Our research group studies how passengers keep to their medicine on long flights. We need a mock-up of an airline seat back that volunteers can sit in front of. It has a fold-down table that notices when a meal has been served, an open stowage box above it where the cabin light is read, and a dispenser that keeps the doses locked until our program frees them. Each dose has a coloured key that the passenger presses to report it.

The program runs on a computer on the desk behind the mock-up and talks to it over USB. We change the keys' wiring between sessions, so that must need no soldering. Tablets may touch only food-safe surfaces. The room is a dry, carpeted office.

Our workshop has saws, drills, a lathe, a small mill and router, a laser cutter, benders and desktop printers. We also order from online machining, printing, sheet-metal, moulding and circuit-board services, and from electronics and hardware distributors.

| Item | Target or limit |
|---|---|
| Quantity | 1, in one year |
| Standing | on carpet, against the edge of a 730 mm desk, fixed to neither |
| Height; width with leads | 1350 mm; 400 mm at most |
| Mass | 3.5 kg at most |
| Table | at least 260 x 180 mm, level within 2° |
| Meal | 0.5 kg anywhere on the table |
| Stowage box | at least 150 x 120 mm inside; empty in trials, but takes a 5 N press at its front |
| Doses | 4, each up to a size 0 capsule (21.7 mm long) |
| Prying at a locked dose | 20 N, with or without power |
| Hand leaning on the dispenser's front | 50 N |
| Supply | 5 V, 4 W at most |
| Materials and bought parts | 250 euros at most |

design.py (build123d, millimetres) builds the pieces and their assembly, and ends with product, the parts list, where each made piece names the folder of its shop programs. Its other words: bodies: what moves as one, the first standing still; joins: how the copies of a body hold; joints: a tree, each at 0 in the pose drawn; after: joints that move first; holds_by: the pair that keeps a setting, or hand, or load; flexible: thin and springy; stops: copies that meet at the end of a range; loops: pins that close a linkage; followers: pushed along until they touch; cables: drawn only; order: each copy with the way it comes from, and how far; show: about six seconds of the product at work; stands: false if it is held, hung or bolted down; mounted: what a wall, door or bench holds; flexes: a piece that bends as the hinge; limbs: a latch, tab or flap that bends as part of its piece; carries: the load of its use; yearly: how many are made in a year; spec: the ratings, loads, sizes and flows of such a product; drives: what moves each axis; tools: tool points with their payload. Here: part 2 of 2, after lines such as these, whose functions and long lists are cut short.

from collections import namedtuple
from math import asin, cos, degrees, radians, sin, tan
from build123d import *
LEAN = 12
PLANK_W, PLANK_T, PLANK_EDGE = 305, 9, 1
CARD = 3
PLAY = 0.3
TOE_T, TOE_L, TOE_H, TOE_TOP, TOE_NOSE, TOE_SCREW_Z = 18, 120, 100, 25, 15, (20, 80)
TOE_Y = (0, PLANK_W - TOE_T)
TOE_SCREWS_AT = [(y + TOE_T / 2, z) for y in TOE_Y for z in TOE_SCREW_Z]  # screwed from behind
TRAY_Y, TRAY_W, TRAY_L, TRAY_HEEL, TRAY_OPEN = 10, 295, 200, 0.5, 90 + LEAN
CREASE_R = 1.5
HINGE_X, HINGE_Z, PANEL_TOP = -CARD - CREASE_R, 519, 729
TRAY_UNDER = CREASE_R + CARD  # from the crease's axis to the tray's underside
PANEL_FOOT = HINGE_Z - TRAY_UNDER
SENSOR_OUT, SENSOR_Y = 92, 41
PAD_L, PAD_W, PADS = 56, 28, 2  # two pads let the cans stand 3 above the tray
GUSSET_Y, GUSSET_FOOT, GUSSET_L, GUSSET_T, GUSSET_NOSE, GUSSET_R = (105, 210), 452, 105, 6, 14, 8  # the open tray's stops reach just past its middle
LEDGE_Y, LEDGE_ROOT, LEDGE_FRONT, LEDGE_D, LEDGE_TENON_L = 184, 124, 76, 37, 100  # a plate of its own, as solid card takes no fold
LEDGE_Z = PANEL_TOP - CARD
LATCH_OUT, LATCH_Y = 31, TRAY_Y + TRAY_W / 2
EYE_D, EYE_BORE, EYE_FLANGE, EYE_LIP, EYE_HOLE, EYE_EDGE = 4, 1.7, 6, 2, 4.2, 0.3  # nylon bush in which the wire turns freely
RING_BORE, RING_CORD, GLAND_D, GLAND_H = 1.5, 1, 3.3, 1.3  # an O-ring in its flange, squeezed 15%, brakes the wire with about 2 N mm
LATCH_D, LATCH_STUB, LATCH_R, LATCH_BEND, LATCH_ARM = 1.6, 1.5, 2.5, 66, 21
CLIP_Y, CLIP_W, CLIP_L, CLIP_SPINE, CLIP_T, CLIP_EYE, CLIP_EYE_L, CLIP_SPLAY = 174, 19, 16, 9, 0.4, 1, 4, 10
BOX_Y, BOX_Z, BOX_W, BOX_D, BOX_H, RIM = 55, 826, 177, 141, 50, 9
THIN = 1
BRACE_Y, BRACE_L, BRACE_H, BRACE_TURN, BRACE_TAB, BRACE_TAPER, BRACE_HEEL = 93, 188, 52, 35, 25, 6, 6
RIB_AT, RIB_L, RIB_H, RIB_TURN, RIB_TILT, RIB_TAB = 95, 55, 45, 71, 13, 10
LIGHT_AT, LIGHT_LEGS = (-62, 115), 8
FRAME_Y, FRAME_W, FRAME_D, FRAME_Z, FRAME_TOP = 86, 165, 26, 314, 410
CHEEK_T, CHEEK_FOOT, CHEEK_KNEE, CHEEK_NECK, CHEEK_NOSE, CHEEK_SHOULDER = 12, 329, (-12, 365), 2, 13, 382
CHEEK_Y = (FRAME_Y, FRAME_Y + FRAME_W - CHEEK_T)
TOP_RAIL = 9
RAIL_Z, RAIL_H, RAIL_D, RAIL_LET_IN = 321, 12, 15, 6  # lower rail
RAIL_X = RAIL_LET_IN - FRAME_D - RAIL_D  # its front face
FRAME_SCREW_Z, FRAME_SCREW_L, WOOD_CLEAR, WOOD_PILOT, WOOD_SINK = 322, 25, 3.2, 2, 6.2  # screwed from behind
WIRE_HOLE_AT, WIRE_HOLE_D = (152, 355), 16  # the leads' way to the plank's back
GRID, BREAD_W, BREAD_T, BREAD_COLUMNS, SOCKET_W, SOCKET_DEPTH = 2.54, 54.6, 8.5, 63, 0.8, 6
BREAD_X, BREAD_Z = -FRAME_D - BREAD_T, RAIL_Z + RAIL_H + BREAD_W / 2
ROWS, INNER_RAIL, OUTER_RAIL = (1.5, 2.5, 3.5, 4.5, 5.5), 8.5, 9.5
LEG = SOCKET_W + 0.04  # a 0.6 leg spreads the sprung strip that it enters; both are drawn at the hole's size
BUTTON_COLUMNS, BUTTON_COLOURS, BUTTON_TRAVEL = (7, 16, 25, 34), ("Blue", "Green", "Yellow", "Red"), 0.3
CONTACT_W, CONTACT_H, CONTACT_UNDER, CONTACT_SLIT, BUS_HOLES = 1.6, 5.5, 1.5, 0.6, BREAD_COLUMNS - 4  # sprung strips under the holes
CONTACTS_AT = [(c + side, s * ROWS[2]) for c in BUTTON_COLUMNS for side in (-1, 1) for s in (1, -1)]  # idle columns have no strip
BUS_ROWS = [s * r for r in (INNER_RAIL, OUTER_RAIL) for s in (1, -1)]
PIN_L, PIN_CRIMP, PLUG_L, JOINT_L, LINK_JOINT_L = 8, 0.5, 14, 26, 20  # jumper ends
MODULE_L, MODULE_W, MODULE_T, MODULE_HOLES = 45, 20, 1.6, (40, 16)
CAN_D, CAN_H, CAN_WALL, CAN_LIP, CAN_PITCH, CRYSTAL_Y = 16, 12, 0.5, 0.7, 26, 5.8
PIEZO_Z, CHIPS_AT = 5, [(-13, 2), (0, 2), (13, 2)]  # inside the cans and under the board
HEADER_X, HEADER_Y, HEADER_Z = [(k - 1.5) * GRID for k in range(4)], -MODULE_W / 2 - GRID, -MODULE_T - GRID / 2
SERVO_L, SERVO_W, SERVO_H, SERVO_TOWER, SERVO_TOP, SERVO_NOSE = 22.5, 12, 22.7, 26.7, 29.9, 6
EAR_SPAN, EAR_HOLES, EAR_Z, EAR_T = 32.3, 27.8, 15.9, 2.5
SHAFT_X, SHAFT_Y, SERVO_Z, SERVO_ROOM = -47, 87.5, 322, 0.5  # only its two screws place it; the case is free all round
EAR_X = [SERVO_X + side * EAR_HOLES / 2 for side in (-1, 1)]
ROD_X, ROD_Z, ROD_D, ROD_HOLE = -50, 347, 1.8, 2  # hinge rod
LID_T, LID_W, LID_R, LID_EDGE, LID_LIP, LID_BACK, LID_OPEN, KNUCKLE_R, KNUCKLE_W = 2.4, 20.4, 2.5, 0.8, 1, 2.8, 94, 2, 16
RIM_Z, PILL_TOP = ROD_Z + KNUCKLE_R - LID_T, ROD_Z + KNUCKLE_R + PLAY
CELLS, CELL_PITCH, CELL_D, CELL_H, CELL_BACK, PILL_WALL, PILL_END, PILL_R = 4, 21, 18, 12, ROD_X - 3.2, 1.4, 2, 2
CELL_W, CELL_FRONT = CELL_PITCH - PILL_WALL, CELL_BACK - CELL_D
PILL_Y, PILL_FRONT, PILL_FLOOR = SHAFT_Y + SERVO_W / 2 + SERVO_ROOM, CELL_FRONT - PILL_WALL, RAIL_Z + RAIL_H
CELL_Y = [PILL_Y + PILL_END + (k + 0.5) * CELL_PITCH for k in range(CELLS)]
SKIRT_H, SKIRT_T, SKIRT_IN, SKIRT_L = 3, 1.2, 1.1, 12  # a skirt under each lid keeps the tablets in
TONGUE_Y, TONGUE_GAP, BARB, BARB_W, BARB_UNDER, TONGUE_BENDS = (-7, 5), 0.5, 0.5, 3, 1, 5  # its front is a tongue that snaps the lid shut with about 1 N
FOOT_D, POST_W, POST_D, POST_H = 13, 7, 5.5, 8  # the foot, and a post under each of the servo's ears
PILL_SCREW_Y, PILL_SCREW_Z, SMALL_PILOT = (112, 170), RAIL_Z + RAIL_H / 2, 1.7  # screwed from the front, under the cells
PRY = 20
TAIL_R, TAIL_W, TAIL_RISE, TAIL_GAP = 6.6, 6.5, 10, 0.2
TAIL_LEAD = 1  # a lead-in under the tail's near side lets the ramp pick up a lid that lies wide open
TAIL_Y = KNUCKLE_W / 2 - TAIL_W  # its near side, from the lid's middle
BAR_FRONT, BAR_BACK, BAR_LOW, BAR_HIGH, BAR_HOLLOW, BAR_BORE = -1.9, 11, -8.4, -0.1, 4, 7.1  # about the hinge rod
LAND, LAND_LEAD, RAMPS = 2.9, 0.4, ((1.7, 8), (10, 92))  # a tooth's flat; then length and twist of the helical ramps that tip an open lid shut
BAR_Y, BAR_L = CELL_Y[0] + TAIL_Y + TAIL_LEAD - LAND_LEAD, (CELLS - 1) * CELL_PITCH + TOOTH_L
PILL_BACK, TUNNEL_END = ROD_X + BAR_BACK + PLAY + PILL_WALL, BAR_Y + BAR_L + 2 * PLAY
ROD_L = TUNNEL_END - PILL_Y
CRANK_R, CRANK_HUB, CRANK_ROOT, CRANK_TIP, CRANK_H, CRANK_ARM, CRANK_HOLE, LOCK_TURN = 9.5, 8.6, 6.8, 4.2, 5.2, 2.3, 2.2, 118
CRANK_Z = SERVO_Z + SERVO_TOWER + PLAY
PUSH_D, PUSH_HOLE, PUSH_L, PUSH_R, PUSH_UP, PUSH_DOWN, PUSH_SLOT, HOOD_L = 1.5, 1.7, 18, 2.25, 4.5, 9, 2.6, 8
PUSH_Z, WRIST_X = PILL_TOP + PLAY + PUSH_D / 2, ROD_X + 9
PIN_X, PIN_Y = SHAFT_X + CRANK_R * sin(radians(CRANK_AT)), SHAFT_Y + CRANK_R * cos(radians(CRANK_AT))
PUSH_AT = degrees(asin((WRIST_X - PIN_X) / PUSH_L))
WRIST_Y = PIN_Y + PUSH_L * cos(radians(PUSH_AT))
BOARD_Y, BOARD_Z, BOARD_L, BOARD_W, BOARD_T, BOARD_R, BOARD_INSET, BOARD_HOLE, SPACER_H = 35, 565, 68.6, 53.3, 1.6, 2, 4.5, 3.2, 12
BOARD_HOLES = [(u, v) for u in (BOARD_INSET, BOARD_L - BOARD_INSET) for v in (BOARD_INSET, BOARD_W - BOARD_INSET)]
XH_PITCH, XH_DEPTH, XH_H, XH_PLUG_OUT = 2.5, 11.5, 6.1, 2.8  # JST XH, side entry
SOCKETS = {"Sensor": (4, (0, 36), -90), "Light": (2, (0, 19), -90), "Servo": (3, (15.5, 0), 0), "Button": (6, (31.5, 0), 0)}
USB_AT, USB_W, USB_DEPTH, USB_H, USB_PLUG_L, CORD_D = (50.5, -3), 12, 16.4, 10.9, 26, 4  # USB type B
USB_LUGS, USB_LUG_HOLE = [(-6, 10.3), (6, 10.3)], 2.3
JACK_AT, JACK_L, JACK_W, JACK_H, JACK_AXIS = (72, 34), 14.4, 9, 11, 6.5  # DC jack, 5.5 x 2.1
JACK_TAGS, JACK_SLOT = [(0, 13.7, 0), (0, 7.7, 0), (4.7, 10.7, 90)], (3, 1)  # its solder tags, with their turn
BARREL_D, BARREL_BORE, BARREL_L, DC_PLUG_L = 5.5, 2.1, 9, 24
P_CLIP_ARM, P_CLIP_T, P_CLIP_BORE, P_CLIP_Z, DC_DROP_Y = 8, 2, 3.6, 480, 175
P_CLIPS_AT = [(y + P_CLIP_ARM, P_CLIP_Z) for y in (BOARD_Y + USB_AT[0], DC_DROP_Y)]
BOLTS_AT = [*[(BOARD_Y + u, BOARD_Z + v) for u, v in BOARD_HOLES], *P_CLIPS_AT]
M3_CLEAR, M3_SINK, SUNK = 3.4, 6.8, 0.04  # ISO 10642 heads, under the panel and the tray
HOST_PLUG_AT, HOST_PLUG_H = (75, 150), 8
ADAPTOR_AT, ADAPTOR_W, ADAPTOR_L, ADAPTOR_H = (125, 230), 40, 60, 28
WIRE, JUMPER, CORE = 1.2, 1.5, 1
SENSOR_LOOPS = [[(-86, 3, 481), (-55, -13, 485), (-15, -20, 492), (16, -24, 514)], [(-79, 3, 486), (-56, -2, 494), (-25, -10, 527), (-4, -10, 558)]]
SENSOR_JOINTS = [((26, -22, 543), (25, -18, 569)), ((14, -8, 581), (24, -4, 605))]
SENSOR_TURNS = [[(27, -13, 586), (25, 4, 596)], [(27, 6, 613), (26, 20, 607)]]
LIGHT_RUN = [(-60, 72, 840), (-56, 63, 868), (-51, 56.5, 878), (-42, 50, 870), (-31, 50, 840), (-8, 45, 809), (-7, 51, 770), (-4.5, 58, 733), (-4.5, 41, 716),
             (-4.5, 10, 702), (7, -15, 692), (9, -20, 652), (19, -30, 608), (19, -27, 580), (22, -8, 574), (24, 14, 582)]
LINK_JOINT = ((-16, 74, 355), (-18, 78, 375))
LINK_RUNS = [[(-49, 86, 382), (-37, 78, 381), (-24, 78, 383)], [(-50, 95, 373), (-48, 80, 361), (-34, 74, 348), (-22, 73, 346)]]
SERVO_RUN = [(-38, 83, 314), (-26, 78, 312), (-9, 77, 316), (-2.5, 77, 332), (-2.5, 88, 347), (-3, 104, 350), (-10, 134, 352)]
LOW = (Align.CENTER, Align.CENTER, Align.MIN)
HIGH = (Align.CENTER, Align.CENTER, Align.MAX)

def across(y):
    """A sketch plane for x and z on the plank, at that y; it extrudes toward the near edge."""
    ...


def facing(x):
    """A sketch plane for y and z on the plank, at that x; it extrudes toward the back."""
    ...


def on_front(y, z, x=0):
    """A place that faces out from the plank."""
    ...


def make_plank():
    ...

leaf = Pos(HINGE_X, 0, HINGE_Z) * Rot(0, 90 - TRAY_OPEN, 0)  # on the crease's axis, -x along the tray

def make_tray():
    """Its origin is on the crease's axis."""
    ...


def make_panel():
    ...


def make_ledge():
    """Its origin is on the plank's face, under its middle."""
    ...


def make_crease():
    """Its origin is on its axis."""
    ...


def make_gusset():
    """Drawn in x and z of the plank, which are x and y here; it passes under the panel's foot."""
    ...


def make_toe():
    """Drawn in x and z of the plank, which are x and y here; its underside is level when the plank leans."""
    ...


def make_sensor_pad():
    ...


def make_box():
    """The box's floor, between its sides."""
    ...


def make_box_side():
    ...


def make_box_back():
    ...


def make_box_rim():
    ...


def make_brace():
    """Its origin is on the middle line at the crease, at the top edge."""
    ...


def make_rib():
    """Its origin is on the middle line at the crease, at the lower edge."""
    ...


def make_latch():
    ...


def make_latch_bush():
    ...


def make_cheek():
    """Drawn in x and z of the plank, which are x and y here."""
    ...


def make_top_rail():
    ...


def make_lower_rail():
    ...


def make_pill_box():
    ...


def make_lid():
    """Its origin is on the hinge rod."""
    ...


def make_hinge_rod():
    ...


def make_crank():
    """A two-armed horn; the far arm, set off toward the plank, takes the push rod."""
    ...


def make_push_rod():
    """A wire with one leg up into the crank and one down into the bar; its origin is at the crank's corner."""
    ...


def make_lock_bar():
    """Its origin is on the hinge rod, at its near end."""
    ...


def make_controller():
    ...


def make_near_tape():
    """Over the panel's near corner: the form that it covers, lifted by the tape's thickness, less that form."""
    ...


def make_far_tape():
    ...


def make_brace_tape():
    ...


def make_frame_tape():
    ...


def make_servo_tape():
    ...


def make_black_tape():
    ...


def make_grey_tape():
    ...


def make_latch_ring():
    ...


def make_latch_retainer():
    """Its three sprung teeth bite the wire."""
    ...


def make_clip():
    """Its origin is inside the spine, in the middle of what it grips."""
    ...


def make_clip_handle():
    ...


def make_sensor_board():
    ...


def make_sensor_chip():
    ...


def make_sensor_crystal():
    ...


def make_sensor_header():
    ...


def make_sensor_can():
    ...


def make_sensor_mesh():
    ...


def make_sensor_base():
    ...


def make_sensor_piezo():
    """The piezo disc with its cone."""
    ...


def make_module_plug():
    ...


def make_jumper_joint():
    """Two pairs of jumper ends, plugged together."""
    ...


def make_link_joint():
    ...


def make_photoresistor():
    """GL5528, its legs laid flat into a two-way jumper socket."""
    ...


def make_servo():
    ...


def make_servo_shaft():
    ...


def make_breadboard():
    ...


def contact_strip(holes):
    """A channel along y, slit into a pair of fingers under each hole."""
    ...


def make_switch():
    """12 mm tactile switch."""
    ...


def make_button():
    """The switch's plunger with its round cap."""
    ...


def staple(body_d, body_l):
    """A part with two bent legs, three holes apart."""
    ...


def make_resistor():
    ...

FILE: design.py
def make_link():
    return staple(1.6, 6.6)


def make_jumper_pin():
    with BuildPart() as pin:
        Cylinder(1.2, PIN_L, align=LOW)
        Box(LEG, LEG, SOCKET_DEPTH - 1, align=HIGH)
        with Locations((0, 0, PIN_L)):
            Hole(WIRE / 2, PIN_L - PIN_CRIMP)
    return pin.part


# Bought: sockets and plugs, about the middle of the mouth on the board's face; the plug comes from -y


def xh_socket(poles):
    width = (poles + 1) * XH_PITCH
    with BuildPart() as socket:
        Box(width, XH_DEPTH, XH_H, align=(Align.CENTER, Align.MIN, Align.MIN))
        with Locations((0, 0, 0.9)):
            Box(width - 1.6, 5, 4.2, align=(Align.CENTER, Align.MIN, Align.MIN), mode=Mode.SUBTRACT)
            Box(1.2, 5, XH_H, align=(Align.CENTER, Align.MIN, Align.MIN), mode=Mode.SUBTRACT)
    return socket.part


def xh_plug(poles):
    width = (poles + 1) * XH_PITCH
    with BuildPart() as plug:
        with Locations((0, -XH_PLUG_OUT, 0.9)):
            Box(width - 1.56, XH_PLUG_OUT + 5, 4.2, align=(Align.CENTER, Align.MIN, Align.MIN))
            Box(1.2, XH_PLUG_OUT + 5, 5, align=(Align.CENTER, Align.MIN, Align.MIN))  # key
            Box(width - 0.2, 1, 5, align=(Align.CENTER, Align.MIN, Align.MIN))
    return plug.part


def usb_nose(width):
    with BuildSketch(Plane.XZ) as nose:
        with Locations((0, USB_H / 2)):
            Rectangle(width, 7.3)
        chamfer(nose.vertices().group_by(Axis.Y)[-1], 1.4)
    return nose.sketch


def make_usb_socket():
    with BuildPart() as socket:
        Box(USB_W, USB_DEPTH, USB_H, align=(Align.CENTER, Align.MIN, Align.MIN))
        with Locations(*[(x, y, 1) for x, y in USB_LUGS]):
            Box(0.5, 1.6, 4, align=HIGH)
        extrude(usb_nose(8), 9, dir=(0, 1, 0), mode=Mode.SUBTRACT)
    return socket.part


def make_usb_plug():
    with BuildPart() as plug:
        extrude(usb_nose(8.04), 9, both=True)
        with BuildSketch(Plane.XZ.offset(2)):
            with Locations((0, USB_H / 2)):
                RectangleRounded(13, 11.5, 2)
        extrude(amount=USB_PLUG_L - 2)
    return plug.part


def make_host_plug():
    """USB type A, about the end that its cable leaves."""
    with BuildPart() as plug:
        with BuildSketch(Plane.XZ):
            RectangleRounded(16, HOST_PLUG_H, 2)
        extrude(amount=-USB_PLUG_L)
        with Locations((0, USB_PLUG_L, 0)):
            Box(12, 12, 4.5, align=(Align.CENTER, Align.MIN, Align.CENTER))
    return plug.part


def make_power_socket():
    with BuildPart() as socket:
        Box(JACK_W, JACK_L, JACK_H, align=(Align.CENTER, Align.MIN, Align.MIN))
        with Locations(*[Location((x, y, 1), turn) for x, y, turn in JACK_TAGS]):
            Box(2.2, 0.6, 4, align=HIGH)
        with BuildSketch(Plane.XZ):
            with Locations((0, JACK_AXIS)):
                Circle(BARREL_D / 2)
                Circle(BARREL_BORE / 2, mode=Mode.SUBTRACT)
        extrude(amount=-BARREL_L, mode=Mode.SUBTRACT)
    return socket.part


def make_power_plug():
    with BuildPart() as plug:
        with BuildSketch(Plane.XY.offset(JACK_AXIS)):
            r, bore = BARREL_D / 2 + 0.02, BARREL_BORE / 2
            Polygon((0, -1), (bore, -1), (bore, BARREL_L), (r, BARREL_L), (r, -1), (4.5, -1), (4.5, 8 - DC_PLUG_L), (3, -DC_PLUG_L), (0, -DC_PLUG_L), align=None)
        revolve(axis=Axis((0, 0, JACK_AXIS), (0, 1, 0)))
    return plug.part


def make_adaptor():
    """A plug-in supply on its side, about the end that its cable leaves."""
    with BuildPart() as adaptor:
        Box(ADAPTOR_W, ADAPTOR_L, ADAPTOR_H, align=(Align.CENTER, Align.MIN, Align.CENTER))
        fillet(adaptor.edges(), 3)
        with Locations(*[(ADAPTOR_W / 2, 0.75 * ADAPTOR_L, side * 6.35) for side in (1, -1)]):  # NEMA 1-15 blades
            Box(16, 6.35, 1.5, align=(Align.MIN, Align.CENTER, Align.CENTER))
    return adaptor.part


def make_cable_clip():
    """A P-clip that squeezes the lead by a tenth, about its screw."""
    with BuildPart() as clip:
        with BuildSketch(Plane.XZ):
            with Locations((-P_CLIP_ARM, CORD_D / 2 + 1)):
                Circle(CORD_D / 2 + 1)
            with Locations((-P_CLIP_ARM, 0)):
                Rectangle(P_CLIP_ARM + 4.5, P_CLIP_T, align=Align.MIN)
            with Locations((-P_CLIP_ARM, CORD_D / 2 + 1)):
                Circle(P_CLIP_BORE / 2, mode=Mode.SUBTRACT)
        extrude(amount=4.5, both=True)
        Hole(WOOD_CLEAR / 2)
    return clip.part


# Bought: fasteners


def hexagon_m3(height):
    with BuildPart() as hexagon:
        with BuildSketch():
            RegularPolygon(5.5 / 2, 6, major_radius=False)
            Circle(1.5, mode=Mode.SUBTRACT)
        extrude(amount=height)
    return hexagon.part


def make_spacer():
    return hexagon_m3(SPACER_H)


def make_nut():
    return hexagon_m3(2.4)


def screw(d, length, head_d, head_h, point, sunk=False):
    """A cross-recessed screw, its shank toward -z."""
    top = 0 if sunk else head_h
    head = [(d / 2, -head_h), (head_d / 2, 0)] if sunk else [(d / 2, 0), (head_d / 2, 0), (head_d / 2, 0.55 * head_h), (0.32 * head_d, head_h)]
    tip = 0.1 * d if point > d / 2 else d / 2 - point
    with BuildPart() as body:
        with BuildSketch(Plane.XZ):
            Polygon((0, -length), (tip, -length), (d / 2, point - length), *head, (0, top), align=None)
        revolve(axis=Axis.Z)
        with Locations((0, 0, top)):
            for turn in (0, 90):
                Box(0.45 * head_d, 0.12 * head_d, 0.5 * head_h, rotation=(0, 0, turn), align=HIGH, mode=Mode.SUBTRACT)
    return body.part


# Places
on_plank = Pos(0, 0, (PLANK_T - PLANK_EDGE) * sin(radians(LEAN))) * Rot(0, LEAN, 0)
sensor = leaf * Pos(-SENSOR_OUT, SENSOR_Y, -TRAY_UNDER - PADS * CARD)
cans = [sensor * Pos(x, 0, 0) for x in (-CAN_PITCH / 2, CAN_PITCH / 2)]
clip = Pos(-LEDGE_D, CLIP_Y, LEDGE_Z + CARD / 2)
eye = Pos(-LATCH_OUT, LATCH_Y, PANEL_TOP + EYE_LIP)  # the top of the latch's bush
brace = Pos(-THIN / 2, BRACE_Y, BOX_Z)
rib = brace * Rot(0, 0, BRACE_TURN) * Pos(-THIN, RIB_AT, -BRACE_H + BRACE_TAPER / 2) * Rot(RIB_TILT, 0, 0)
light = Pos(*LIGHT_AT, BOX_Z + CARD)
servo = Pos(SHAFT_X, SHAFT_Y, SERVO_Z)
push_rod = Pos(PIN_X, PIN_Y, PUSH_Z) * Rot(0, 0, -PUSH_AT)
back = Location(facing(PLANK_T))
board = back * Pos(BOARD_Y, BOARD_Z, SPACER_H)
mouths = {name: board * Pos(*mouth, BOARD_T) * Rot(0, 0, turn) for name, (_, mouth, turn) in SOCKETS.items()}
usb = board * Pos(*USB_AT, BOARD_T)
jack = board * Pos(*JACK_AT, BOARD_T) * Rot(0, 0, 90)
p_clips = [back * Pos(y, z, 0) for y, z in P_CLIPS_AT]


def hole(column, row):
    """A place on the breadboard's face; columns count from its near end, rows up from its channel."""
    y = FRAME_Y + FRAME_W / 2 + (column - (BREAD_COLUMNS - 1) / 2) * GRID
    return on_front(y, BREAD_Z + row * GRID, BREAD_X)


def toward(start, finish):
    """A place at start, with its z toward finish and its x pointing back and across."""
    z = Vector(finish) - Vector(start)
    return Location(Plane(start, z.cross(Vector(1, 2, 0)).cross(z), z))


signal_pins = [hole(c + 1, ROWS[3]) for c in BUTTON_COLUMNS]
feed_pins = [hole(4, OUTER_RAIL), hole(5, INNER_RAIL)]
link_pins = [hole(2, OUTER_RAIL), hole(BUTTON_COLUMNS[0] - 1, ROWS[3])]
joints = [toward(*ends) for ends in SENSOR_JOINTS]
link_joint = toward(*LINK_JOINT)
host_plug = Pos(*HOST_PLUG_AT, HOST_PLUG_H / 2)
adaptor = Pos(*ADAPTOR_AT, ADAPTOR_H / 2)


def at(*point):
    """A point of the plank, in the room."""
    return tuple((on_plank * Pos(*point)).position)


def way(*direction):
    """A direction of the plank, in the room."""
    return tuple(Vector(*direction).rotate(Axis.Y, LEAN))


# Leads
Stop = namedtuple("Stop", "point run body", defaults=(None, "frame"))


def end(place, point, run, body="frame"):
    """Where a lead leaves or enters a plug, and the way that it runs there."""
    return Stop((place * Pos(point)).position, (place * Pos(run)).position - place.position, body)


def via(points, shift=(0, 0, 0), body="frame"):
    return [Stop(Vector(p) + Vector(shift), body=body) for p in points]


def lead(d, colour, *stops):
    """A lead through the stops; where none is given, it runs midway between its neighbours."""
    steps = [(b.point - a.point).normalized() for a, b in zip(stops, stops[1:])]
    runs = [steps[k - 1] + steps[k] if stop.run is None else stop.run for k, stop in enumerate(stops)]
    return {"d": d, "finish": colour + " plastic", "through": [[stop.body, at(stop.point), way(run.normalized())] for stop, run in zip(stops, runs)]}


def pole(socket, k):
    return end(mouths[socket], ((k - (SOCKETS[socket][0] - 1) / 2) * XH_PITCH, -XH_PLUG_OUT, XH_H / 2), (0, 1, 0))


def out_of(pin):
    return [end(pin, (0, 0, z), (0, 0, 1)) for z in (PIN_CRIMP, PIN_L)]


def up_the_back(dy, dz, socket, k):
    """Through the plank's hole so far from its middle, and up to a pole of the controller."""
    y, z, to = WIRE_HOLE_AT[0] + dy, WIRE_HOLE_AT[1] + dz, pole(socket, k)
    through = [Stop(Vector(x, y, z), Vector(1, 0, 0)) for x in (0, PLANK_T)]
    return [*through, *via([(to.point.X - dz, y - 6, z + 25), to.point - Vector(0, 0, 40)]), to]


def sensor_leads():
    """5 V, trigger, echo and ground: two pairs of jumpers round the plank's edge, each lengthened by a second pair."""
    leads = []
    for k, (first, second) in enumerate((("yellow", "orange"), ("orange", "red"), ("#1f9c8a", "yellow"), ("blue", "purple"))):
        pair, side = k // 2, k % 2 - 0.5
        joint, loop = joints[pair], SENSOR_LOOPS[pair]
        shift = end(joint, (0, 0, 0), (side * JUMPER, 0, 0)).run
        start = end(sensor, (HEADER_X[k], HEADER_Y - PLUG_L, HEADER_Z), (0, -1, 0), "tray")
        leads.append(lead(JUMPER, first, start, *via(loop[:2], shift, "tray"), *via(loop[2:], shift), end(joint, (side * GRID, 0, 0), (0, 0, 1))))
        leads.append(lead(JUMPER, second, end(joint, (side * GRID, 0, JOINT_L), (0, 0, 1)), *via(SENSOR_TURNS[pair], shift), pole("Sensor", 3 - k)))
    return leads


def light_leads():
    """The twin lead from the photoresistor, over the box's wall and down the plank."""
    return [lead(WIRE, colour, end(light, (side * GRID, -LIGHT_LEGS - PLUG_L, GRID / 2), (0, -1, 0)), *via(LIGHT_RUN, (0, -side * WIRE, side * WIRE)), pole("Light", k))
            for k, (colour, side) in enumerate((("#a3202e", 0.5), ("#5a2a6a", -0.5)))]


def button_leads():
    """5 V, ground and the four buttons' lines, from the breadboard over its top edge."""
    leads, over = [], BREAD_Z + BREAD_W / 2 + 10
    for k, pin in enumerate(feed_pins + signal_pins):
        start, dy = pin.position, (k - 2.5) * 1.5 * WIRE
        y = max(start.Y, FRAME_Y + CHEEK_T + 4 + 2 * k) + 3
        run = [(start.X - PIN_L - 7, (start.Y + y) / 2, (start.Z + over + 2) / 2), (BREAD_X - 3, y, over), (-16, (y + WIRE_HOLE_AT[0] + dy) / 2, over - 9)]
        leads.append(lead(WIRE, "black", *out_of(pin), *via(run), *up_the_back(dy, 3, "Button", k)))
    return leads


def link_leads():
    """Two jumpers, plugged together, bring 5 V from the upper rail through the first switch's strap to the lower rail."""
    ends = end(link_joint, (0, 0, LINK_JOINT_L), (0, 0, -1)), end(link_joint, (0, 0, 0), (0, 0, 1))
    return [lead(WIRE, "black", *out_of(pin), *via(run), last) for pin, run, last in zip(link_pins, LINK_RUNS, ends)]


def servo_leads():
    """Signal, 5 V and ground of the servo, round the frame's near side and through the near cheek's arch."""
    return [lead(CORE, colour, end(servo, (SERVO_NOSE - 4, (k - 1) * CORE, 0), (0, 0, -1)), *via(SERVO_RUN, Vector(0.3, 0.8, 0.6) * (k - 1) * CORE), *up_the_back((k - 1) * WIRE, -3, "Servo", k))
            for k, colour in enumerate(("orange", "red", "brown"))]


def down_to(thing, p_clip, *points):
    """Through a clip on the plank's back, and down to a thing on the floor."""
    held = [end(p_clip, (-P_CLIP_ARM, along, CORD_D / 2 + 1), (0, -1, 0)) for along in (10, -10)]
    return [*held, *via(points), end(on_plank.inverse() * thing, (0, 0, 0), (0, 1, 0))]


def usb_lead():
    """The data lead to the computer."""
    return lead(CORD_D, "#2f62c4", end(usb, (0, -USB_PLUG_L, USB_H / 2), (0, -1, 0)), *down_to(host_plug, p_clips[0], (PLANK_T + 25, 90, 200), (PLANK_T + 45, 100, 50)))


def supply_lead():
    """The adaptor's lead."""
    start = end(jack, (0, -DC_PLUG_L, JACK_AXIS), (0, -1, 0))
    bend = (start.point.X, DC_DROP_Y - 8, start.point.Z - 25)
    return lead(CORD_D, "black", start, *via([bend]), *down_to(adaptor, p_clips[1], (PLANK_T + 40, DC_DROP_Y, 200), (PLANK_T + 90, DC_DROP_Y + 10, 70)))


if __name__ == "__main__":
    gusset, cheek, lid, handle, switch, button = make_gusset(), make_cheek(), make_lid(), make_clip_handle(), make_switch(), make_button()
    pad, chip, can, mesh, base, piezo = make_sensor_pad(), make_sensor_chip(), make_sensor_can(), make_sensor_mesh(), make_sensor_base(), make_sensor_piezo()
    resistor, link, pin, joint, spacer = make_resistor(), make_link(), make_jumper_pin(), make_jumper_joint(), make_spacer()
    wood_screw, board_screw, small_screw = screw(3, FRAME_SCREW_L, 6, 1.5, 3.6, sunk=True), screw(3, 6, 5.6, 2.4, 0.3), screw(2.2, 9.5, 4.2, 1.8, 1.8)
    bolt, contact, bus = screw(3, 14, 6.72, 1.86, 0.3, sunk=True), contact_strip(len(ROWS)), contact_strip(BUS_HOLES)
    box_side, cable_clip, nut, toe = make_box_side(), make_cable_clip(), make_nut(), make_toe()
    P = on_plank
    assembly = Compound(children=[
        P * make_plank(),  # Plank-1
        *[P * Location(across(y + TOE_T)) * toe for y in TOE_Y],  # Toe
        *[P * back * Pos(y, z, 3 - WOOD_SINK / 2) * wood_screw for y, z in TOE_SCREWS_AT],  # Toe screw
        P * Location(facing(-CARD)) * Pos(TRAY_Y, PANEL_FOOT, 0) * make_panel(),  # Panel-1
        P * Pos(0, LEDGE_Y, LEDGE_Z) * make_ledge(),  # Ledge-1
        P * Pos(HINGE_X, TRAY_Y, HINGE_Z) * make_crease(),  # Crease-1
        P * leaf * make_tray(),  # Tray-1
        *[P * Location(across(y + GUSSET_T / 2)) * gusset for y in GUSSET_Y],  # Gusset
        *[P * sensor * Pos(0, 0, k * CARD) * pad for k in range(PADS)],  # Sensor pad
        P * Pos(-LATCH_OUT, LATCH_Y, LEDGE_Z) * make_latch_bush(),  # Latch bush-1
        P * eye * Pos(0, 0, RING_CORD / 2 - GLAND_H) * make_latch_ring(),  # Latch ring-1
        P * eye * Pos(0, 0, LATCH_STUB) * make_latch(),  # Latch-1
        P * eye * make_latch_retainer(),  # Latch retainer-1
        P * clip * make_clip(),  # Binder clip-1
        *[P * clip * Rot(turn, 0, 0) * Pos(CLIP_L, 0, CARD / 2 + CLIP_EYE) * Rot(0, CLIP_SPLAY, 0) * handle for turn in (0, 180)],  # Clip handle
        P * Pos(-BOX_D, BOX_Y + CARD, BOX_Z) * make_box(),  # Box-1
        *[P * Location(across(BOX_Y + y)) * Pos(-BOX_D, BOX_Z, 0) * box_side for y in (CARD, BOX_W)],  # Box side
        P * Location(facing(-CARD)) * Pos(BOX_Y + CARD, BOX_Z + CARD, 0) * make_box_back(),  # Box back-1
        P * Location(facing(-BOX_D - CARD)) * Pos(BOX_Y, BOX_Z, 0) * make_box_rim(),  # Box rim-1
        P * brace * make_brace(),  # Brace-1
        P * rib * make_rib(),  # Rib-1
        P * light * make_photoresistor(),  # Photoresistor-1
        P * sensor * make_sensor_board(),  # Sensor board-1
        *[P * sensor * Pos(x, y, -MODULE_T) * chip for x, y in CHIPS_AT],  # Sensor chip
        P * sensor * Pos(0, CRYSTAL_Y, 0) * make_sensor_crystal(),  # Sensor crystal-1
        P * sensor * Pos(0, HEADER_Y, HEADER_Z) * make_sensor_header(),  # Sensor header-1
        *[P * place * can for place in cans],  # Sensor can
        *[P * place * Pos(0, 0, CAN_H - CAN_LIP) * mesh for place in cans],  # Sensor mesh
        *[P * place * base for place in cans],  # Sensor base
        *[P * place * Pos(0, 0, PIEZO_Z) * piezo for place in cans],  # Sensor piezo
        P * sensor * Pos(0, HEADER_Y, HEADER_Z) * make_module_plug(),  # Module plug-1
        *[P * place * joint for place in joints],  # Jumper joint
        P * link_joint * make_link_joint(),  # Link joint-1
        *[P * Location(across(y + CHEEK_T)) * cheek for y in CHEEK_Y],  # Cheek
        P * Pos(-TOP_RAIL / 2, FRAME_Y, FRAME_TOP - TOP_RAIL / 2) * make_top_rail(),  # Top rail-1
        P * Pos(RAIL_X + RAIL_D / 2, FRAME_Y, PILL_SCREW_Z) * make_lower_rail(),  # Lower rail-1
        *[P * back * Pos(y + CHEEK_T / 2, FRAME_SCREW_Z, 3 - WOOD_SINK / 2) * wood_screw for y in CHEEK_Y],  # Frame screw
        P * make_pill_box(),  # Pill box-1
        *[P * on_front(y, PILL_SCREW_Z, RAIL_X - FOOT_D) * Pos(0, 0, 3 - WOOD_SINK / 2) * wood_screw for y in PILL_SCREW_Y],  # Pill box screw
        *[P * Pos(ROD_X, y, ROD_Z) * lid for y in CELL_Y],  # Lid
        P * Pos(ROD_X, TUNNEL_END + PILL_WALL, ROD_Z) * Rot(90, 0, 0) * make_hinge_rod(),  # Hinge rod-1
        P * servo * make_servo(),  # Servo-1
        P * servo * make_servo_shaft(),  # Servo shaft-1
        P * Pos(SHAFT_X, SHAFT_Y, CRANK_Z) * make_crank(),  # Crank-1
        P * Pos(SHAFT_X, SHAFT_Y, CRANK_Z + CRANK_H) * screw(2, 6, 4, 1.6, 0.25),  # Crank screw-1
        P * push_rod * make_push_rod(),  # Push rod-1
        P * Pos(ROD_X, BAR_Y, ROD_Z) * make_lock_bar(),  # Lock bar-1
        *[P * Pos(x, SHAFT_Y, SERVO_Z + EAR_Z + EAR_T) * small_screw for x in EAR_X],  # Small screw
        P * hole((BREAD_COLUMNS - 1) / 2, 0) * make_breadboard(),  # Breadboard-1
        *[P * hole(c, r) * contact for c, r in CONTACTS_AT],  # Contact strip
        *[P * hole((BREAD_COLUMNS - 1) / 2, r) * Rot(0, 0, 90) * bus for r in BUS_ROWS],  # Bus contact
        *[P * hole(c, 0) * switch for c in BUTTON_COLUMNS],  # Switch
        P * hole(BUTTON_COLUMNS[0], 0) * button,  # Blue button-1
        P * hole(BUTTON_COLUMNS[1], 0) * button,  # Green button-1
        P * hole(BUTTON_COLUMNS[2], 0) * button,  # Yellow button-1
        P * hole(BUTTON_COLUMNS[3], 0) * button,  # Red button-1
        *[P * hole(c + 1, (ROWS[-1] + INNER_RAIL) / 2) * resistor for c in BUTTON_COLUMNS],  # Resistor
        *[P * hole(c - 1, -(ROWS[-1] + INNER_RAIL) / 2) * link for c in BUTTON_COLUMNS],  # Link
        *[P * place * pin for place in signal_pins + feed_pins + link_pins],  # Jumper pin
        P * board * make_controller(),  # Controller-1
        *[P * board * Pos(u, v, -SPACER_H) * spacer for u, v in BOARD_HOLES],  # Spacer
        *[P * board * Pos(u, v, BOARD_T) * board_screw for u, v in BOARD_HOLES],  # Board screw
        P * mouths["Sensor"] * xh_socket(SOCKETS["Sensor"][0]),  # Sensor socket-1
        P * mouths["Light"] * xh_socket(SOCKETS["Light"][0]),  # Light socket-1
        P * mouths["Servo"] * xh_socket(SOCKETS["Servo"][0]),  # Servo socket-1
        P * mouths["Button"] * xh_socket(SOCKETS["Button"][0]),  # Button socket-1
        P * mouths["Sensor"] * xh_plug(SOCKETS["Sensor"][0]),  # Sensor plug-1
        P * mouths["Light"] * xh_plug(SOCKETS["Light"][0]),  # Light plug-1
        P * mouths["Servo"] * xh_plug(SOCKETS["Servo"][0]),  # Servo plug-1
        P * mouths["Button"] * xh_plug(SOCKETS["Button"][0]),  # Button plug-1
        P * usb * make_usb_socket(),  # USB socket-1
        P * usb * make_usb_plug(),  # USB plug-1
        host_plug * make_host_plug(),  # Host plug-1
        P * jack * make_power_socket(),  # Power socket-1
        P * jack * make_power_plug(),  # Power plug-1
        adaptor * make_adaptor(),  # Adaptor-1
        *[P * place * cable_clip for place in p_clips],  # Cable clip
        *[P * place * Pos(0, 0, P_CLIP_T) * nut for place in p_clips],  # Nut
        *[P * on_front(y, z, SUNK) * bolt for y, z in BOLTS_AT],  # Bolt
        P * make_near_tape(),  # Near tape-1
        P * make_far_tape(),  # Far tape-1
        P * make_brace_tape(),  # Brace tape-1
        P * make_frame_tape(),  # Frame tape-1
        P * make_servo_tape(),  # Servo tape-1
        P * make_black_tape(),  # Black tape-1
        P * make_grey_tape(),  # Grey tape-1
    ])


def copies(name, count):
    return [f"{name}-{k + 1}" for k in range(count)]


def put(names, *direction, travel=30):
    return {"put": names, "from": way(*direction), "travel": travel}


def card(folder, colour):
    return {"folder": folder, "material": "card", "finish": colour + " card"}


def tape(name, colour):
    return {"bought": name, "material": "fabric", "finish": colour + " plastic", "flexible": True}


MODULE = "HC-SR04 ultrasonic distance sensor module 5 V 15 mA"
SERVO = "SG90 micro servo 5 V 0.65 A, 0.18 N m, with lead"
BREADBOARD = "solderless breadboard, 830 points, 165 x 54.6, self-adhesive"
SWITCH = "tactile switch 12 x 12 with round cap, 24 V 50 mA"
DUCT = "cloth duct tape 48 mm, torn from the roll"
module = ["Sensor board-1", *copies("Sensor chip", 3), "Sensor crystal-1", "Sensor header-1", *[f"Sensor {part}-{k}" for part in ("can", "mesh", "base", "piezo") for k in (1, 2)]]
buttons = [f"{colour} button-1" for colour in BUTTON_COLOURS]
pushed_in = [*copies("Resistor", 4), *copies("Link", 4), *copies("Jumper pin", 8)]
tray_up = (leaf * Pos(0, 0, 1)).position - leaf.position
tongue = [(PILL_FRONT - ROD_X, TONGUE_Y[0], RIM_Z - ROD_Z - SKIRT_H - PLAY), (CELL_FRONT + SKIRT_IN + SKIRT_T + PLAY - ROD_X, TONGUE_Y[1] + TONGUE_GAP / 2, RIM_Z - ROD_Z - TONGUE_GAP / 2)]

product = {
    "name": "Airline seat-back mock-up with sensing tray and locking pill box",
    "yearly": 1,
    "pieces": {
        "Plank": {"folder": "plank", "material": "plywood", "finish": "pine"},
        "Tray": card("tray", "#cfae7c"),
        "Panel": card("panel", "#bf9c6e"),
        "Crease": {**card("crease", "#cfae7c"), "flexible": True},
        "Ledge": card("ledge", "#bf9c6e"),
        "Gusset": {"folder": "gusset", "material": "plywood", "finish": "pine"},
        "Toe": {"folder": "toe", "material": "plywood", "finish": "pine"},
        "Sensor pad": card("sensor_pad", "#cfae7c"),
        "Box": card("box", "#b07f35"),
        "Box side": card("box_side", "#b07f35"),
        "Box back": card("box_back", "#b07f35"),
        "Box rim": card("box_rim", "#c4a070"),
        "Brace": card("brace", "#a87230"),
        "Rib": card("rib", "#a87230"),
        "Latch": {"folder": "latch", "material": "stainless steel 304", "finish": "stainless steel"},
        "Latch bush": {"folder": "latch_bush", "material": "PA6", "finish": "#d9c9a8 plastic"},
        "Cheek": {"folder": "cheek", "material": "plywood", "finish": "maple"},
        "Top rail": {"folder": "top_rail", "material": "pine", "finish": "maple"},
        "Lower rail": {"folder": "lower_rail", "material": "pine", "finish": "maple"},
        "Pill box": {"folder": "pill_box", "material": "PA12", "finish": "#cfcdc6 plastic"},
        "Lid": {"folder": "lid", "material": "PA12", "finish": "#e6e3da plastic"},
        "Hinge rod": {"folder": "hinge_rod", "material": "stainless spring steel 301", "finish": "stainless steel"},
        "Crank": {"folder": "crank", "material": "resin", "finish": "white plastic"},
        "Push rod": {"folder": "push_rod", "material": "stainless steel 304", "finish": "stainless steel"},
        "Lock bar": {"folder": "lock_bar", "material": "PA12", "finish": "#cfcdc6 plastic"},
        "Controller": {"folder": "controller", "material": "FR4", "finish": "blue plastic"},
        "Servo": {"bought": SERVO, "finish": "#1b2f8f plastic", "grams": 8.5},
        "Servo shaft": {"bought": SERVO, "finish": "white plastic", "grams": 0.5, "threads": [{"male": False, "d": 2, "pitch": 0.4, "from": [0, 0, SERVO_TOP], "to": [0, 0, SERVO_TOP - 5.5]}]},
        "Sensor board": {"bought": MODULE, "finish": "#1d5fa8 plastic", "grams": 3},
        "Sensor chip": {"bought": MODULE, "finish": "black plastic", "grams": 0.15},
        "Sensor crystal": {"bought": MODULE, "finish": "chrome", "grams": 0.5},
        "Sensor header": {"bought": MODULE, "finish": "black plastic", "grams": 0.4},
        "Sensor can": {"bought": MODULE, "finish": "aluminium", "grams": 0.9},
        "Sensor mesh": {"bought": MODULE, "finish": "blackened steel", "grams": 0.1},
        "Sensor base": {"bought": MODULE, "finish": "black plastic", "grams": 0.7},
        "Sensor piezo": {"bought": MODULE, "finish": "aluminium", "grams": 0.3},
        "Photoresistor": {"bought": "GL5528 photoresistor, 10 k at 10 lux, in a two-way jumper socket", "finish": "#b5552d plastic", "grams": 0.6},
        "Breadboard": {"bought": BREADBOARD, "material": "ABS", "finish": "#e4dcc8 plastic", "grams": 66},
        "Contact strip": {"bought": BREADBOARD, "finish": "chrome", "grams": 0.15},
        "Bus contact": {"bought": BREADBOARD, "finish": "chrome", "grams": 1.7},
        "Switch": {"bought": SWITCH, "finish": "black plastic", "grams": 1},

        **{f"{colour} button": {"bought": SWITCH, "finish": colour.lower() + " plastic", "grams": 0.5} for colour in BUTTON_COLOURS},
        "Resistor": {"bought": "resistor 10 k 0.25 W, axial", "finish": "#c9b48a plastic", "grams": 0.2},
        "Link": {"bought": "breadboard wire link 7.62 mm, 22 AWG", "finish": "red plastic", "grams": 0.1},
        "Jumper pin": {"bought": "jumper wire pin plug", "finish": "black plastic", "grams": 0.1},
        "Jumper joint": {"bought": "Dupont plug and socket, 2 way", "finish": "black plastic", "grams": 0.5},
        "Link joint": {"bought": "Dupont plug and socket, 1 way", "finish": "black plastic", "grams": 0.2},
        "Module plug": {"bought": "Dupont socket plug, 4 way", "finish": "black plastic", "grams": 0.5},
        **{f"{name} socket": {"bought": f"JST XH socket S{poles}B-XH-A, 3 A", "finish": "white plastic", "grams": 0.2 * poles} for name, (poles, _, _) in SOCKETS.items()},
        **{f"{name} plug": {"bought": f"JST XH plug XHP-{poles}, 3 A", "finish": "white plastic", "grams": 0.15 * poles} for name, (poles, _, _) in SOCKETS.items()},
        "USB socket": {"bought": "USB type B socket, right angle", "finish": "chrome", "grams": 3},
        "USB plug": {"bought": "USB type B plug of the data cable", "finish": "#2f62c4 plastic", "grams": 7},
        "Host plug": {"bought": "USB type A plug of the data cable", "finish": "#2f62c4 plastic", "grams": 6},
        "Power socket": {"bought": "DC barrel socket 5.5 x 2.1, right angle, 2.5 A", "finish": "black plastic", "grams": 1.5},
        "Power plug": {"bought": "DC barrel plug 5.5 x 2.1 of the 5 V supply cable", "finish": "black plastic", "grams": 4},
        "Adaptor": {"bought": "plug-in power supply 5 V 2 A, double insulated, with lead", "finish": "black plastic", "grams": 65},
        "Latch ring": {"bought": f"ORING {RING_BORE}x{RING_CORD}", "material": "rubber NBR"},
        "Latch retainer": {"bought": "push-on retaining clip for a 1/16 in shaft", "material": "stainless spring steel 301", "finish": "stainless steel"},
        "Cable clip": {"bought": "nylon P-clip for 4 mm cable", "material": "PA6", "finish": "white plastic"},
        "Spacer": {"bought": "hexagon spacer M3 x 12, tapped through", "material": "brass C360", "finish": "brass", "threads": [{"male": False, "d": 3, "pitch": 0.5, "from": [0, 0, 0], "to": [0, 0, SPACER_H]}]},
        "Binder clip": {"bought": "binder clip 19 mm", "material": "spring steel", "finish": "blackened steel"},
        "Clip handle": {"bought": "binder clip 19 mm", "material": "spring steel", "finish": "chrome"},
        "Frame screw": {"bought": f"WOOD 3x{FRAME_SCREW_L}"},
        "Pill box screw": {"bought": f"WOOD 3x{FRAME_SCREW_L}"},
        "Toe screw": {"bought": f"WOOD 3x{FRAME_SCREW_L}"},
        "Board screw": {"bought": "ISO7045 M3x6"},
        "Bolt": {"bought": "ISO10642 M3x14"},
        "Nut": {"bought": "ISO4032 M3"},
        "Small screw": {"bought": "TAPPING 2.2x9.5"},
        "Crank screw": {"bought": "ISO7045 M2x6"},
        "Near tape": tape(DUCT, "#8496a6"),
        "Far tape": tape(DUCT, "#8496a6"),
        "Brace tape": tape(DUCT, "#5d6b7c"),
        "Frame tape": tape(DUCT, "#6f7a86"),
        "Grey tape": tape(DUCT, "#948579"),
        "Black tape": tape("black gaffer tape, torn from the roll", "black"),
        "Servo tape": tape("red cloth tape, torn from the roll", "#a5503a"),
    },
    "bodies": {
        "frame": ["Plank-1"],
        "tray": ["Tray-1", "Crease-1", *copies("Sensor pad", PADS), "Module plug-1", *module],
        "latch": ["Latch-1", "Latch retainer-1"],
        "crank": ["Servo shaft-1", "Crank-1", "Crank screw-1"],
        "push rod": ["Push rod-1"],
        "bar": ["Lock bar-1"],
        **{f"lid {k + 1}": [name] for k, name in enumerate(copies("Lid", CELLS))},
        **{f"button {k + 1}": [name] for k, name in enumerate(buttons)},
    },
    "joins": [
        *[[name, "Plank-1", "glue"] for name in ("Panel-1", "Ledge-1", *copies("Gusset", 2), "Box-1", "Box back-1", "Brace-1", "Top rail-1", *copies("Cheek", 2), *copies("Toe", 2))],
        *[[f"{name} tape-1", "Plank-1", "glue"] for name in ("Near", "Far", "Brace", "Frame", "Black", "Grey")],
        ["Crease-1", "Tray-1", "glue"], ["Crease-1", "Panel-1", "glue"], ["Near tape-1", "Panel-1", "glue"], ["Far tape-1", "Panel-1", "glue"], ["Brace tape-1", "Brace-1", "glue"], ["Frame tape-1", "Top rail-1", "glue"],
        ["Servo tape-1", "Servo-1", "glue"], ["Servo tape-1", "Cheek-1", "glue"], ["Hinge rod-1", "Pill box-1", "glue"],
        *[[name, "Plank-1", "glue"] for name in copies("Bolt", len(BOARD_HOLES))],  # the panel covers their heads, so they must not turn
        *[[name, other, "glue"] for name in ("Box-1", "Box back-1", "Box rim-1") for other in copies("Box side", 2)],
        ["Box back-1", "Box-1", "glue"], ["Box rim-1", "Box-1", "glue"], ["Brace-1", "Box-1", "glue"], ["Rib-1", "Brace-1", "glue"], ["Photoresistor-1", "Box-1", "glue"],
        ["Sensor pad-2", "Tray-1", "glue"], ["Sensor pad-1", "Sensor pad-2", "glue"], ["Sensor board-1", "Sensor pad-1", "glue"],
        ["Ledge-1", "Panel-1", "glue"], ["Binder clip-1", "Ledge-1", "clamp"], ["Latch bush-1", "Ledge-1", "glue"], ["Latch retainer-1", "Latch-1", "clamp"],
        *[[name, cheek, "glue"] for name in ("Top rail-1", "Lower rail-1", "Breadboard-1") for cheek in copies("Cheek", 2)],
        # the breadboard's sprung strips grip these legs; they are joined to it as a whole
        *[[name, "Breadboard-1", "press"] for name in (*copies("Switch", 4), *pushed_in)],
        *[[f"{name} socket-1", "Controller-1", "solder"] for name in (*SOCKETS, "USB", "Power")],
        # plugs hold by their sprung contacts and detents and pull out by hand
        ["Module plug-1", "Sensor header-1", "press"],
        *[[f"{name} plug-1", f"{name} socket-1", "press"] for name in (*SOCKETS, "USB", "Power")],
    ],
    "joints": [
        {"name": "tray", "type": "hinge", "on": "frame", "moves": "tray", "at": at(HINGE_X, LATCH_Y, HINGE_Z), "axis": [0, 1, 0], "range": [0, TRAY_OPEN], "flexes": "Crease-1", "holds_by": "hand"},
        {"name": "lock", "type": "hinge", "on": "frame", "moves": "crank", "at": at(SHAFT_X, SHAFT_Y, CRANK_Z), "axis": way(0, 0, -1), "range": [0, LOCK_TURN]},
        {"name": "push rod", "type": "hinge", "on": "crank", "moves": "push rod", "at": at((push_rod * Pos(0, 0, PUSH_UP - CRANK_ARM / 2)).position), "axis": way(0, 0, 1)},
        {"name": "bar", "type": "slide", "on": "frame", "moves": "bar", "at": at(WRIST_X, BAR_Y + BAR_L / 2, ROD_Z + BAR_LOW / 2), "axis": [0, -1, 0]},
        {"name": "latch", "type": "hinge", "on": "frame", "moves": "latch", "at": at(-LATCH_OUT, LATCH_Y, LEDGE_Z + CARD / 2), "axis": way(0, 0, 1), "holds_by": ["Latch-1", "Latch ring-1"]},
        # shut, a lid is held by its snap; open, it leans on its stop, well past its balance
        *[{"name": f"lid {k + 1}", "type": "hinge", "on": "frame", "moves": f"lid {k + 1}", "at": at(ROD_X, y, ROD_Z), "axis": [0, 1, 0], "range": [0, LID_OPEN],
           "after": {"lock": LOCK_TURN}, "holds_by": "hand"} for k, y in enumerate(CELL_Y)],
        # a dome inside each switch returns its button
        *[{"name": f"button {k + 1}", "type": "slide", "on": "frame", "moves": f"button {k + 1}", "at": at(hole(c, 0).position + Vector(-3, 0, 0)), "axis": way(1, 0, 0), "range": [0, BUTTON_TRAVEL], "holds_by": "hand"}
          for k, c in enumerate(BUTTON_COLUMNS)],
    ],
    "loops": [{"between": ["push rod", "bar"], "at": at(WRIST_X, WRIST_Y, ROD_Z + BAR_LOW / 3), "axis": way(0, 0, 1)}],
    "limbs": [{"name": f"snap {k + 1}", "of": name, "box": tongue, "at": at(CELL_FRONT + SKIRT_IN + SKIRT_T / 2, y + TONGUE_Y[0], RIM_Z - SKIRT_H / 2), "axis": way(0, 0, -1), "range": [0, TONGUE_BENDS]}
              for k, (name, y) in enumerate(zip(copies("Lid", CELLS), CELL_Y))],
    "followers": [{"joint": f"snap {k + 1}", "between": [f"snap {k + 1}", "Pill box-1"], "toward": -1} for k in range(CELLS)],
    "stops": [
        {"joint": "tray", "at": 0, "between": ["Tray-1", "Gusset-1"]},
        {"joint": "tray", "at": TRAY_OPEN, "between": ["Sensor can-1", "Panel-1"]},
        {"joint": "lock", "at": 0, "between": ["Crank-1", "Pill box-1"]},
        *[{"joint": f"lid {k + 1}", "at": angle, "between": [name, "Pill box-1"]} for k, name in enumerate(copies("Lid", CELLS)) for angle in (0, LID_OPEN)],
        *[{"joint": f"button {k + 1}", "at": place, "between": [name, f"Switch-{k + 1}"]} for k, name in enumerate(buttons) for place in (0, BUTTON_TRAVEL)],
    ],
    # the servo only slides the bar: about 0.03 N m for each lid that it has to shut, and none of the prying
    "drives": [{"joint": "lock", "by": ["Servo-1", "Servo shaft-1"], "rated": 0.06, "peak": 0.18, "speed": 600, "brake": False}],
    "tools": [{"on": "Tray-1", "at": at((leaf * Pos(-TRAY_L / 2, LATCH_Y, -CREASE_R)).position), "payload_kg": 0.5}],
    "carries": [{"on": ["Tray-1"], "newtons": 5}],
    # One rail: 5 V from a 2 A plug-in supply by the barrel socket, through a 1.1 A resettable fuse and over 470 uF; 0.7 A at most. Pulling its plug is the stop.
    # USB: data and ground only, past a TVS array at the socket to the serial bridge; the computer's port gives no current.
    # Servo: 0.65 A stalled, driver and potentiometer in its case; pulses from D9; its three cores, lengthened and crimped into an XH plug, go through the plank to the servo socket.
    # Distance sensor: 15 mA; trigger D7, echo D8; four jumpers round the plank's edge to the sensor socket.
    # Buttons: 0.5 mA each against 10 k, read on D2 to D5; six jumpers through the plank to the button socket.
    "cables": [*sensor_leads(), *light_leads(), *button_leads(), *link_leads(), *servo_leads(), usb_lead(), supply_lead()],
    "order": [
        {"put": ["Plank-1"]},
        put(copies("Bolt", len(BOLTS_AT)), -1, 0, 0),
        put(copies("Spacer", 4), 1, 0, 0),
        put(copies("Cable clip", 2), 1, 0, 0),
        put(copies("Nut", 2), 1, 0, 0),
        put(copies("Toe", 2), -1, 0, 0),
        put(copies("Toe screw", len(TOE_SCREWS_AT)), 1, 0, 0, travel=40),
        {"group": "keypad", "steps": [
            {"put": ["Lower rail-1"]},
            put(copies("Cheek", 2), 1, 0, 0),
            put(["Top rail-1"], 1, 0, 0),
            put(["Breadboard-1", *copies("Contact strip", len(CONTACTS_AT)), *copies("Bus contact", len(BUS_ROWS))], -1, 0, 0),
            *[put([f"Switch-{k + 1}", name], -1, 0, 0) for k, name in enumerate(buttons)],
            put(pushed_in, -1, 0, 0)]},
        put(["@keypad"], -1, 0, 0),
        put(copies("Frame screw", 2), 1, 0, 0, travel=40),
        put(["Frame tape-1"], -1, 0, 1),
        {"group": "slider", "steps": [{"put": ["Lock bar-1"]}, put(["Push rod-1"], 0, 0, 1)]},
        {"group": "dispenser", "steps": [
            {"put": ["Pill box-1"]},
            put(["@slider"], 0, -1, 0, travel=ROD_L + 10),
            put(copies("Lid", CELLS), 0, 0, 1),
            put(["Hinge rod-1"], 0, 1, 0, travel=ROD_L + 10),
            put(["Servo-1", "Servo shaft-1"], 0, -1, 0),
            put(copies("Small screw", 2), 0, 0, 1),
            put(["Crank-1"], 0, 0, 1),
            put(["Crank screw-1"], 0, 0, 1)]},
        put(["@dispenser"], -1, 0, 0),
        put(copies("Pill box screw", 2), -1, 0, 0, travel=50),
        put(["Servo tape-1"], 0, -1, 0),
        put(copies("Gusset", 2), -1, 0, 0),
        put(["Panel-1"], -1, 0, 0),
        {"group": "catch", "steps": [{"put": ["Ledge-1"]}, put(["Latch bush-1"], 0, 0, 1), put(["Latch ring-1"], 0, 0, 1), put(["Latch-1"], 0, 0, -1), put(["Latch retainer-1"], 0, 0, 1)]},
        put(["@catch"], -1, 0, 0),
        put(["Binder clip-1", *copies("Clip handle", 2)], -1, 0, 0),
        {"group": "table", "steps": [{"put": ["Tray-1"]}, put(["Sensor pad-2"], -tray_up), put(["Sensor pad-1"], -tray_up), put(module, -tray_up), put(["Module plug-1"], 0, -1, 0)]},
        put(["@table"], -1, 0, 1),
        put(["Crease-1"], -1, 0, 1),
        put(["Near tape-1", "Far tape-1"], -1, 0, 0),
        {"group": "top box", "steps": [
            {"put": ["Box-1"]},
            put(["Box back-1"], 0, 0, 1),
            put(["Box side-1"], 0, -1, 0),
            put(["Box side-2"], 0, 1, 0),
            put(["Box rim-1"], -1, 0, 0),
            put(["Photoresistor-1"], 0, 0, 1, travel=60),
            put(["Brace-1"], 0, 0, -1),
            put(["Rib-1"], -1, -1, 0)]},
        put(["@top box"], -1, 0, 0),
        put(["Brace tape-1"], -1, 0, -1),
        {"group": "controller", "steps": [{"put": ["Controller-1"]}, put([f"{name} socket-1" for name in (*SOCKETS, "USB", "Power")], 1, 0, 0)]},
        put(["@controller"], 1, 0, 0),
        put(copies("Board screw", 4), 1, 0, 0),
        put(["Black tape-1", "Grey tape-1"], 0, -1, 0, travel=40),
        put(["Sensor plug-1", "Light plug-1"], 0, -1, 0),
        put(["Servo plug-1", "Button plug-1", "USB plug-1"], 0, 0, -1),
        put([*copies("Jumper joint", 2), "Link joint-1"], 0, -1, 0),
        put(["Power plug-1"], 0, 1, 0),
        put(["Host plug-1", "Adaptor-1"], 1, 0, 1),
    ],
    "show": [
        {"move": {"tray": TRAY_OPEN}, "seconds": 1},
        {"move": {"latch": 180}, "seconds": 0.5},
        {"move": {"latch": 0}, "seconds": 0.5},
        {"move": {"tray": 0}, "seconds": 1},
        {"move": {"button 1": BUTTON_TRAVEL}, "seconds": 0.3},
        {"move": {"button 1": 0, "lock": LOCK_TURN}, "seconds": 0.7},
        {"move": {f"lid {k + 1}": LID_OPEN for k in range(CELLS)}, "seconds": 0.8},
        {"move": {f"lid {k + 1}": 0 for k in range(CELLS)}, "seconds": 0.6},
        {"move": {"lock": 0}, "seconds": 0.6},
    ],
    "stands": False,
    "mounted": ["Plank-1"],  # nothing fixes it: it leans on a desk's edge with its foot on carpet
    "spec": {"grams": 3200, "volts": 5, "watts": 4,
             "loads": [*[{"joint": f"lid {k + 1}", "newtons": PRY} for k in range(CELLS)],
                       {"on": "Lock bar-1", "newtons": 4 * PRY, "way": way(0, 0, -1), "at": at(ROD_X + TAIL_R, CELL_Y[2] + TAIL_Y + TAIL_LEAD + LAND / 2, ROD_Z - 1)},
                       {"on": "Lock bar-1", "newtons": PRY, "way": (0, -1, 0), "at": at(WRIST_X, WRIST_Y, ROD_Z)},
                       {"on": "Pill box-1", "newtons": 50, "at": at(PILL_FRONT, CELL_Y[1], RIM_Z)}]},
}
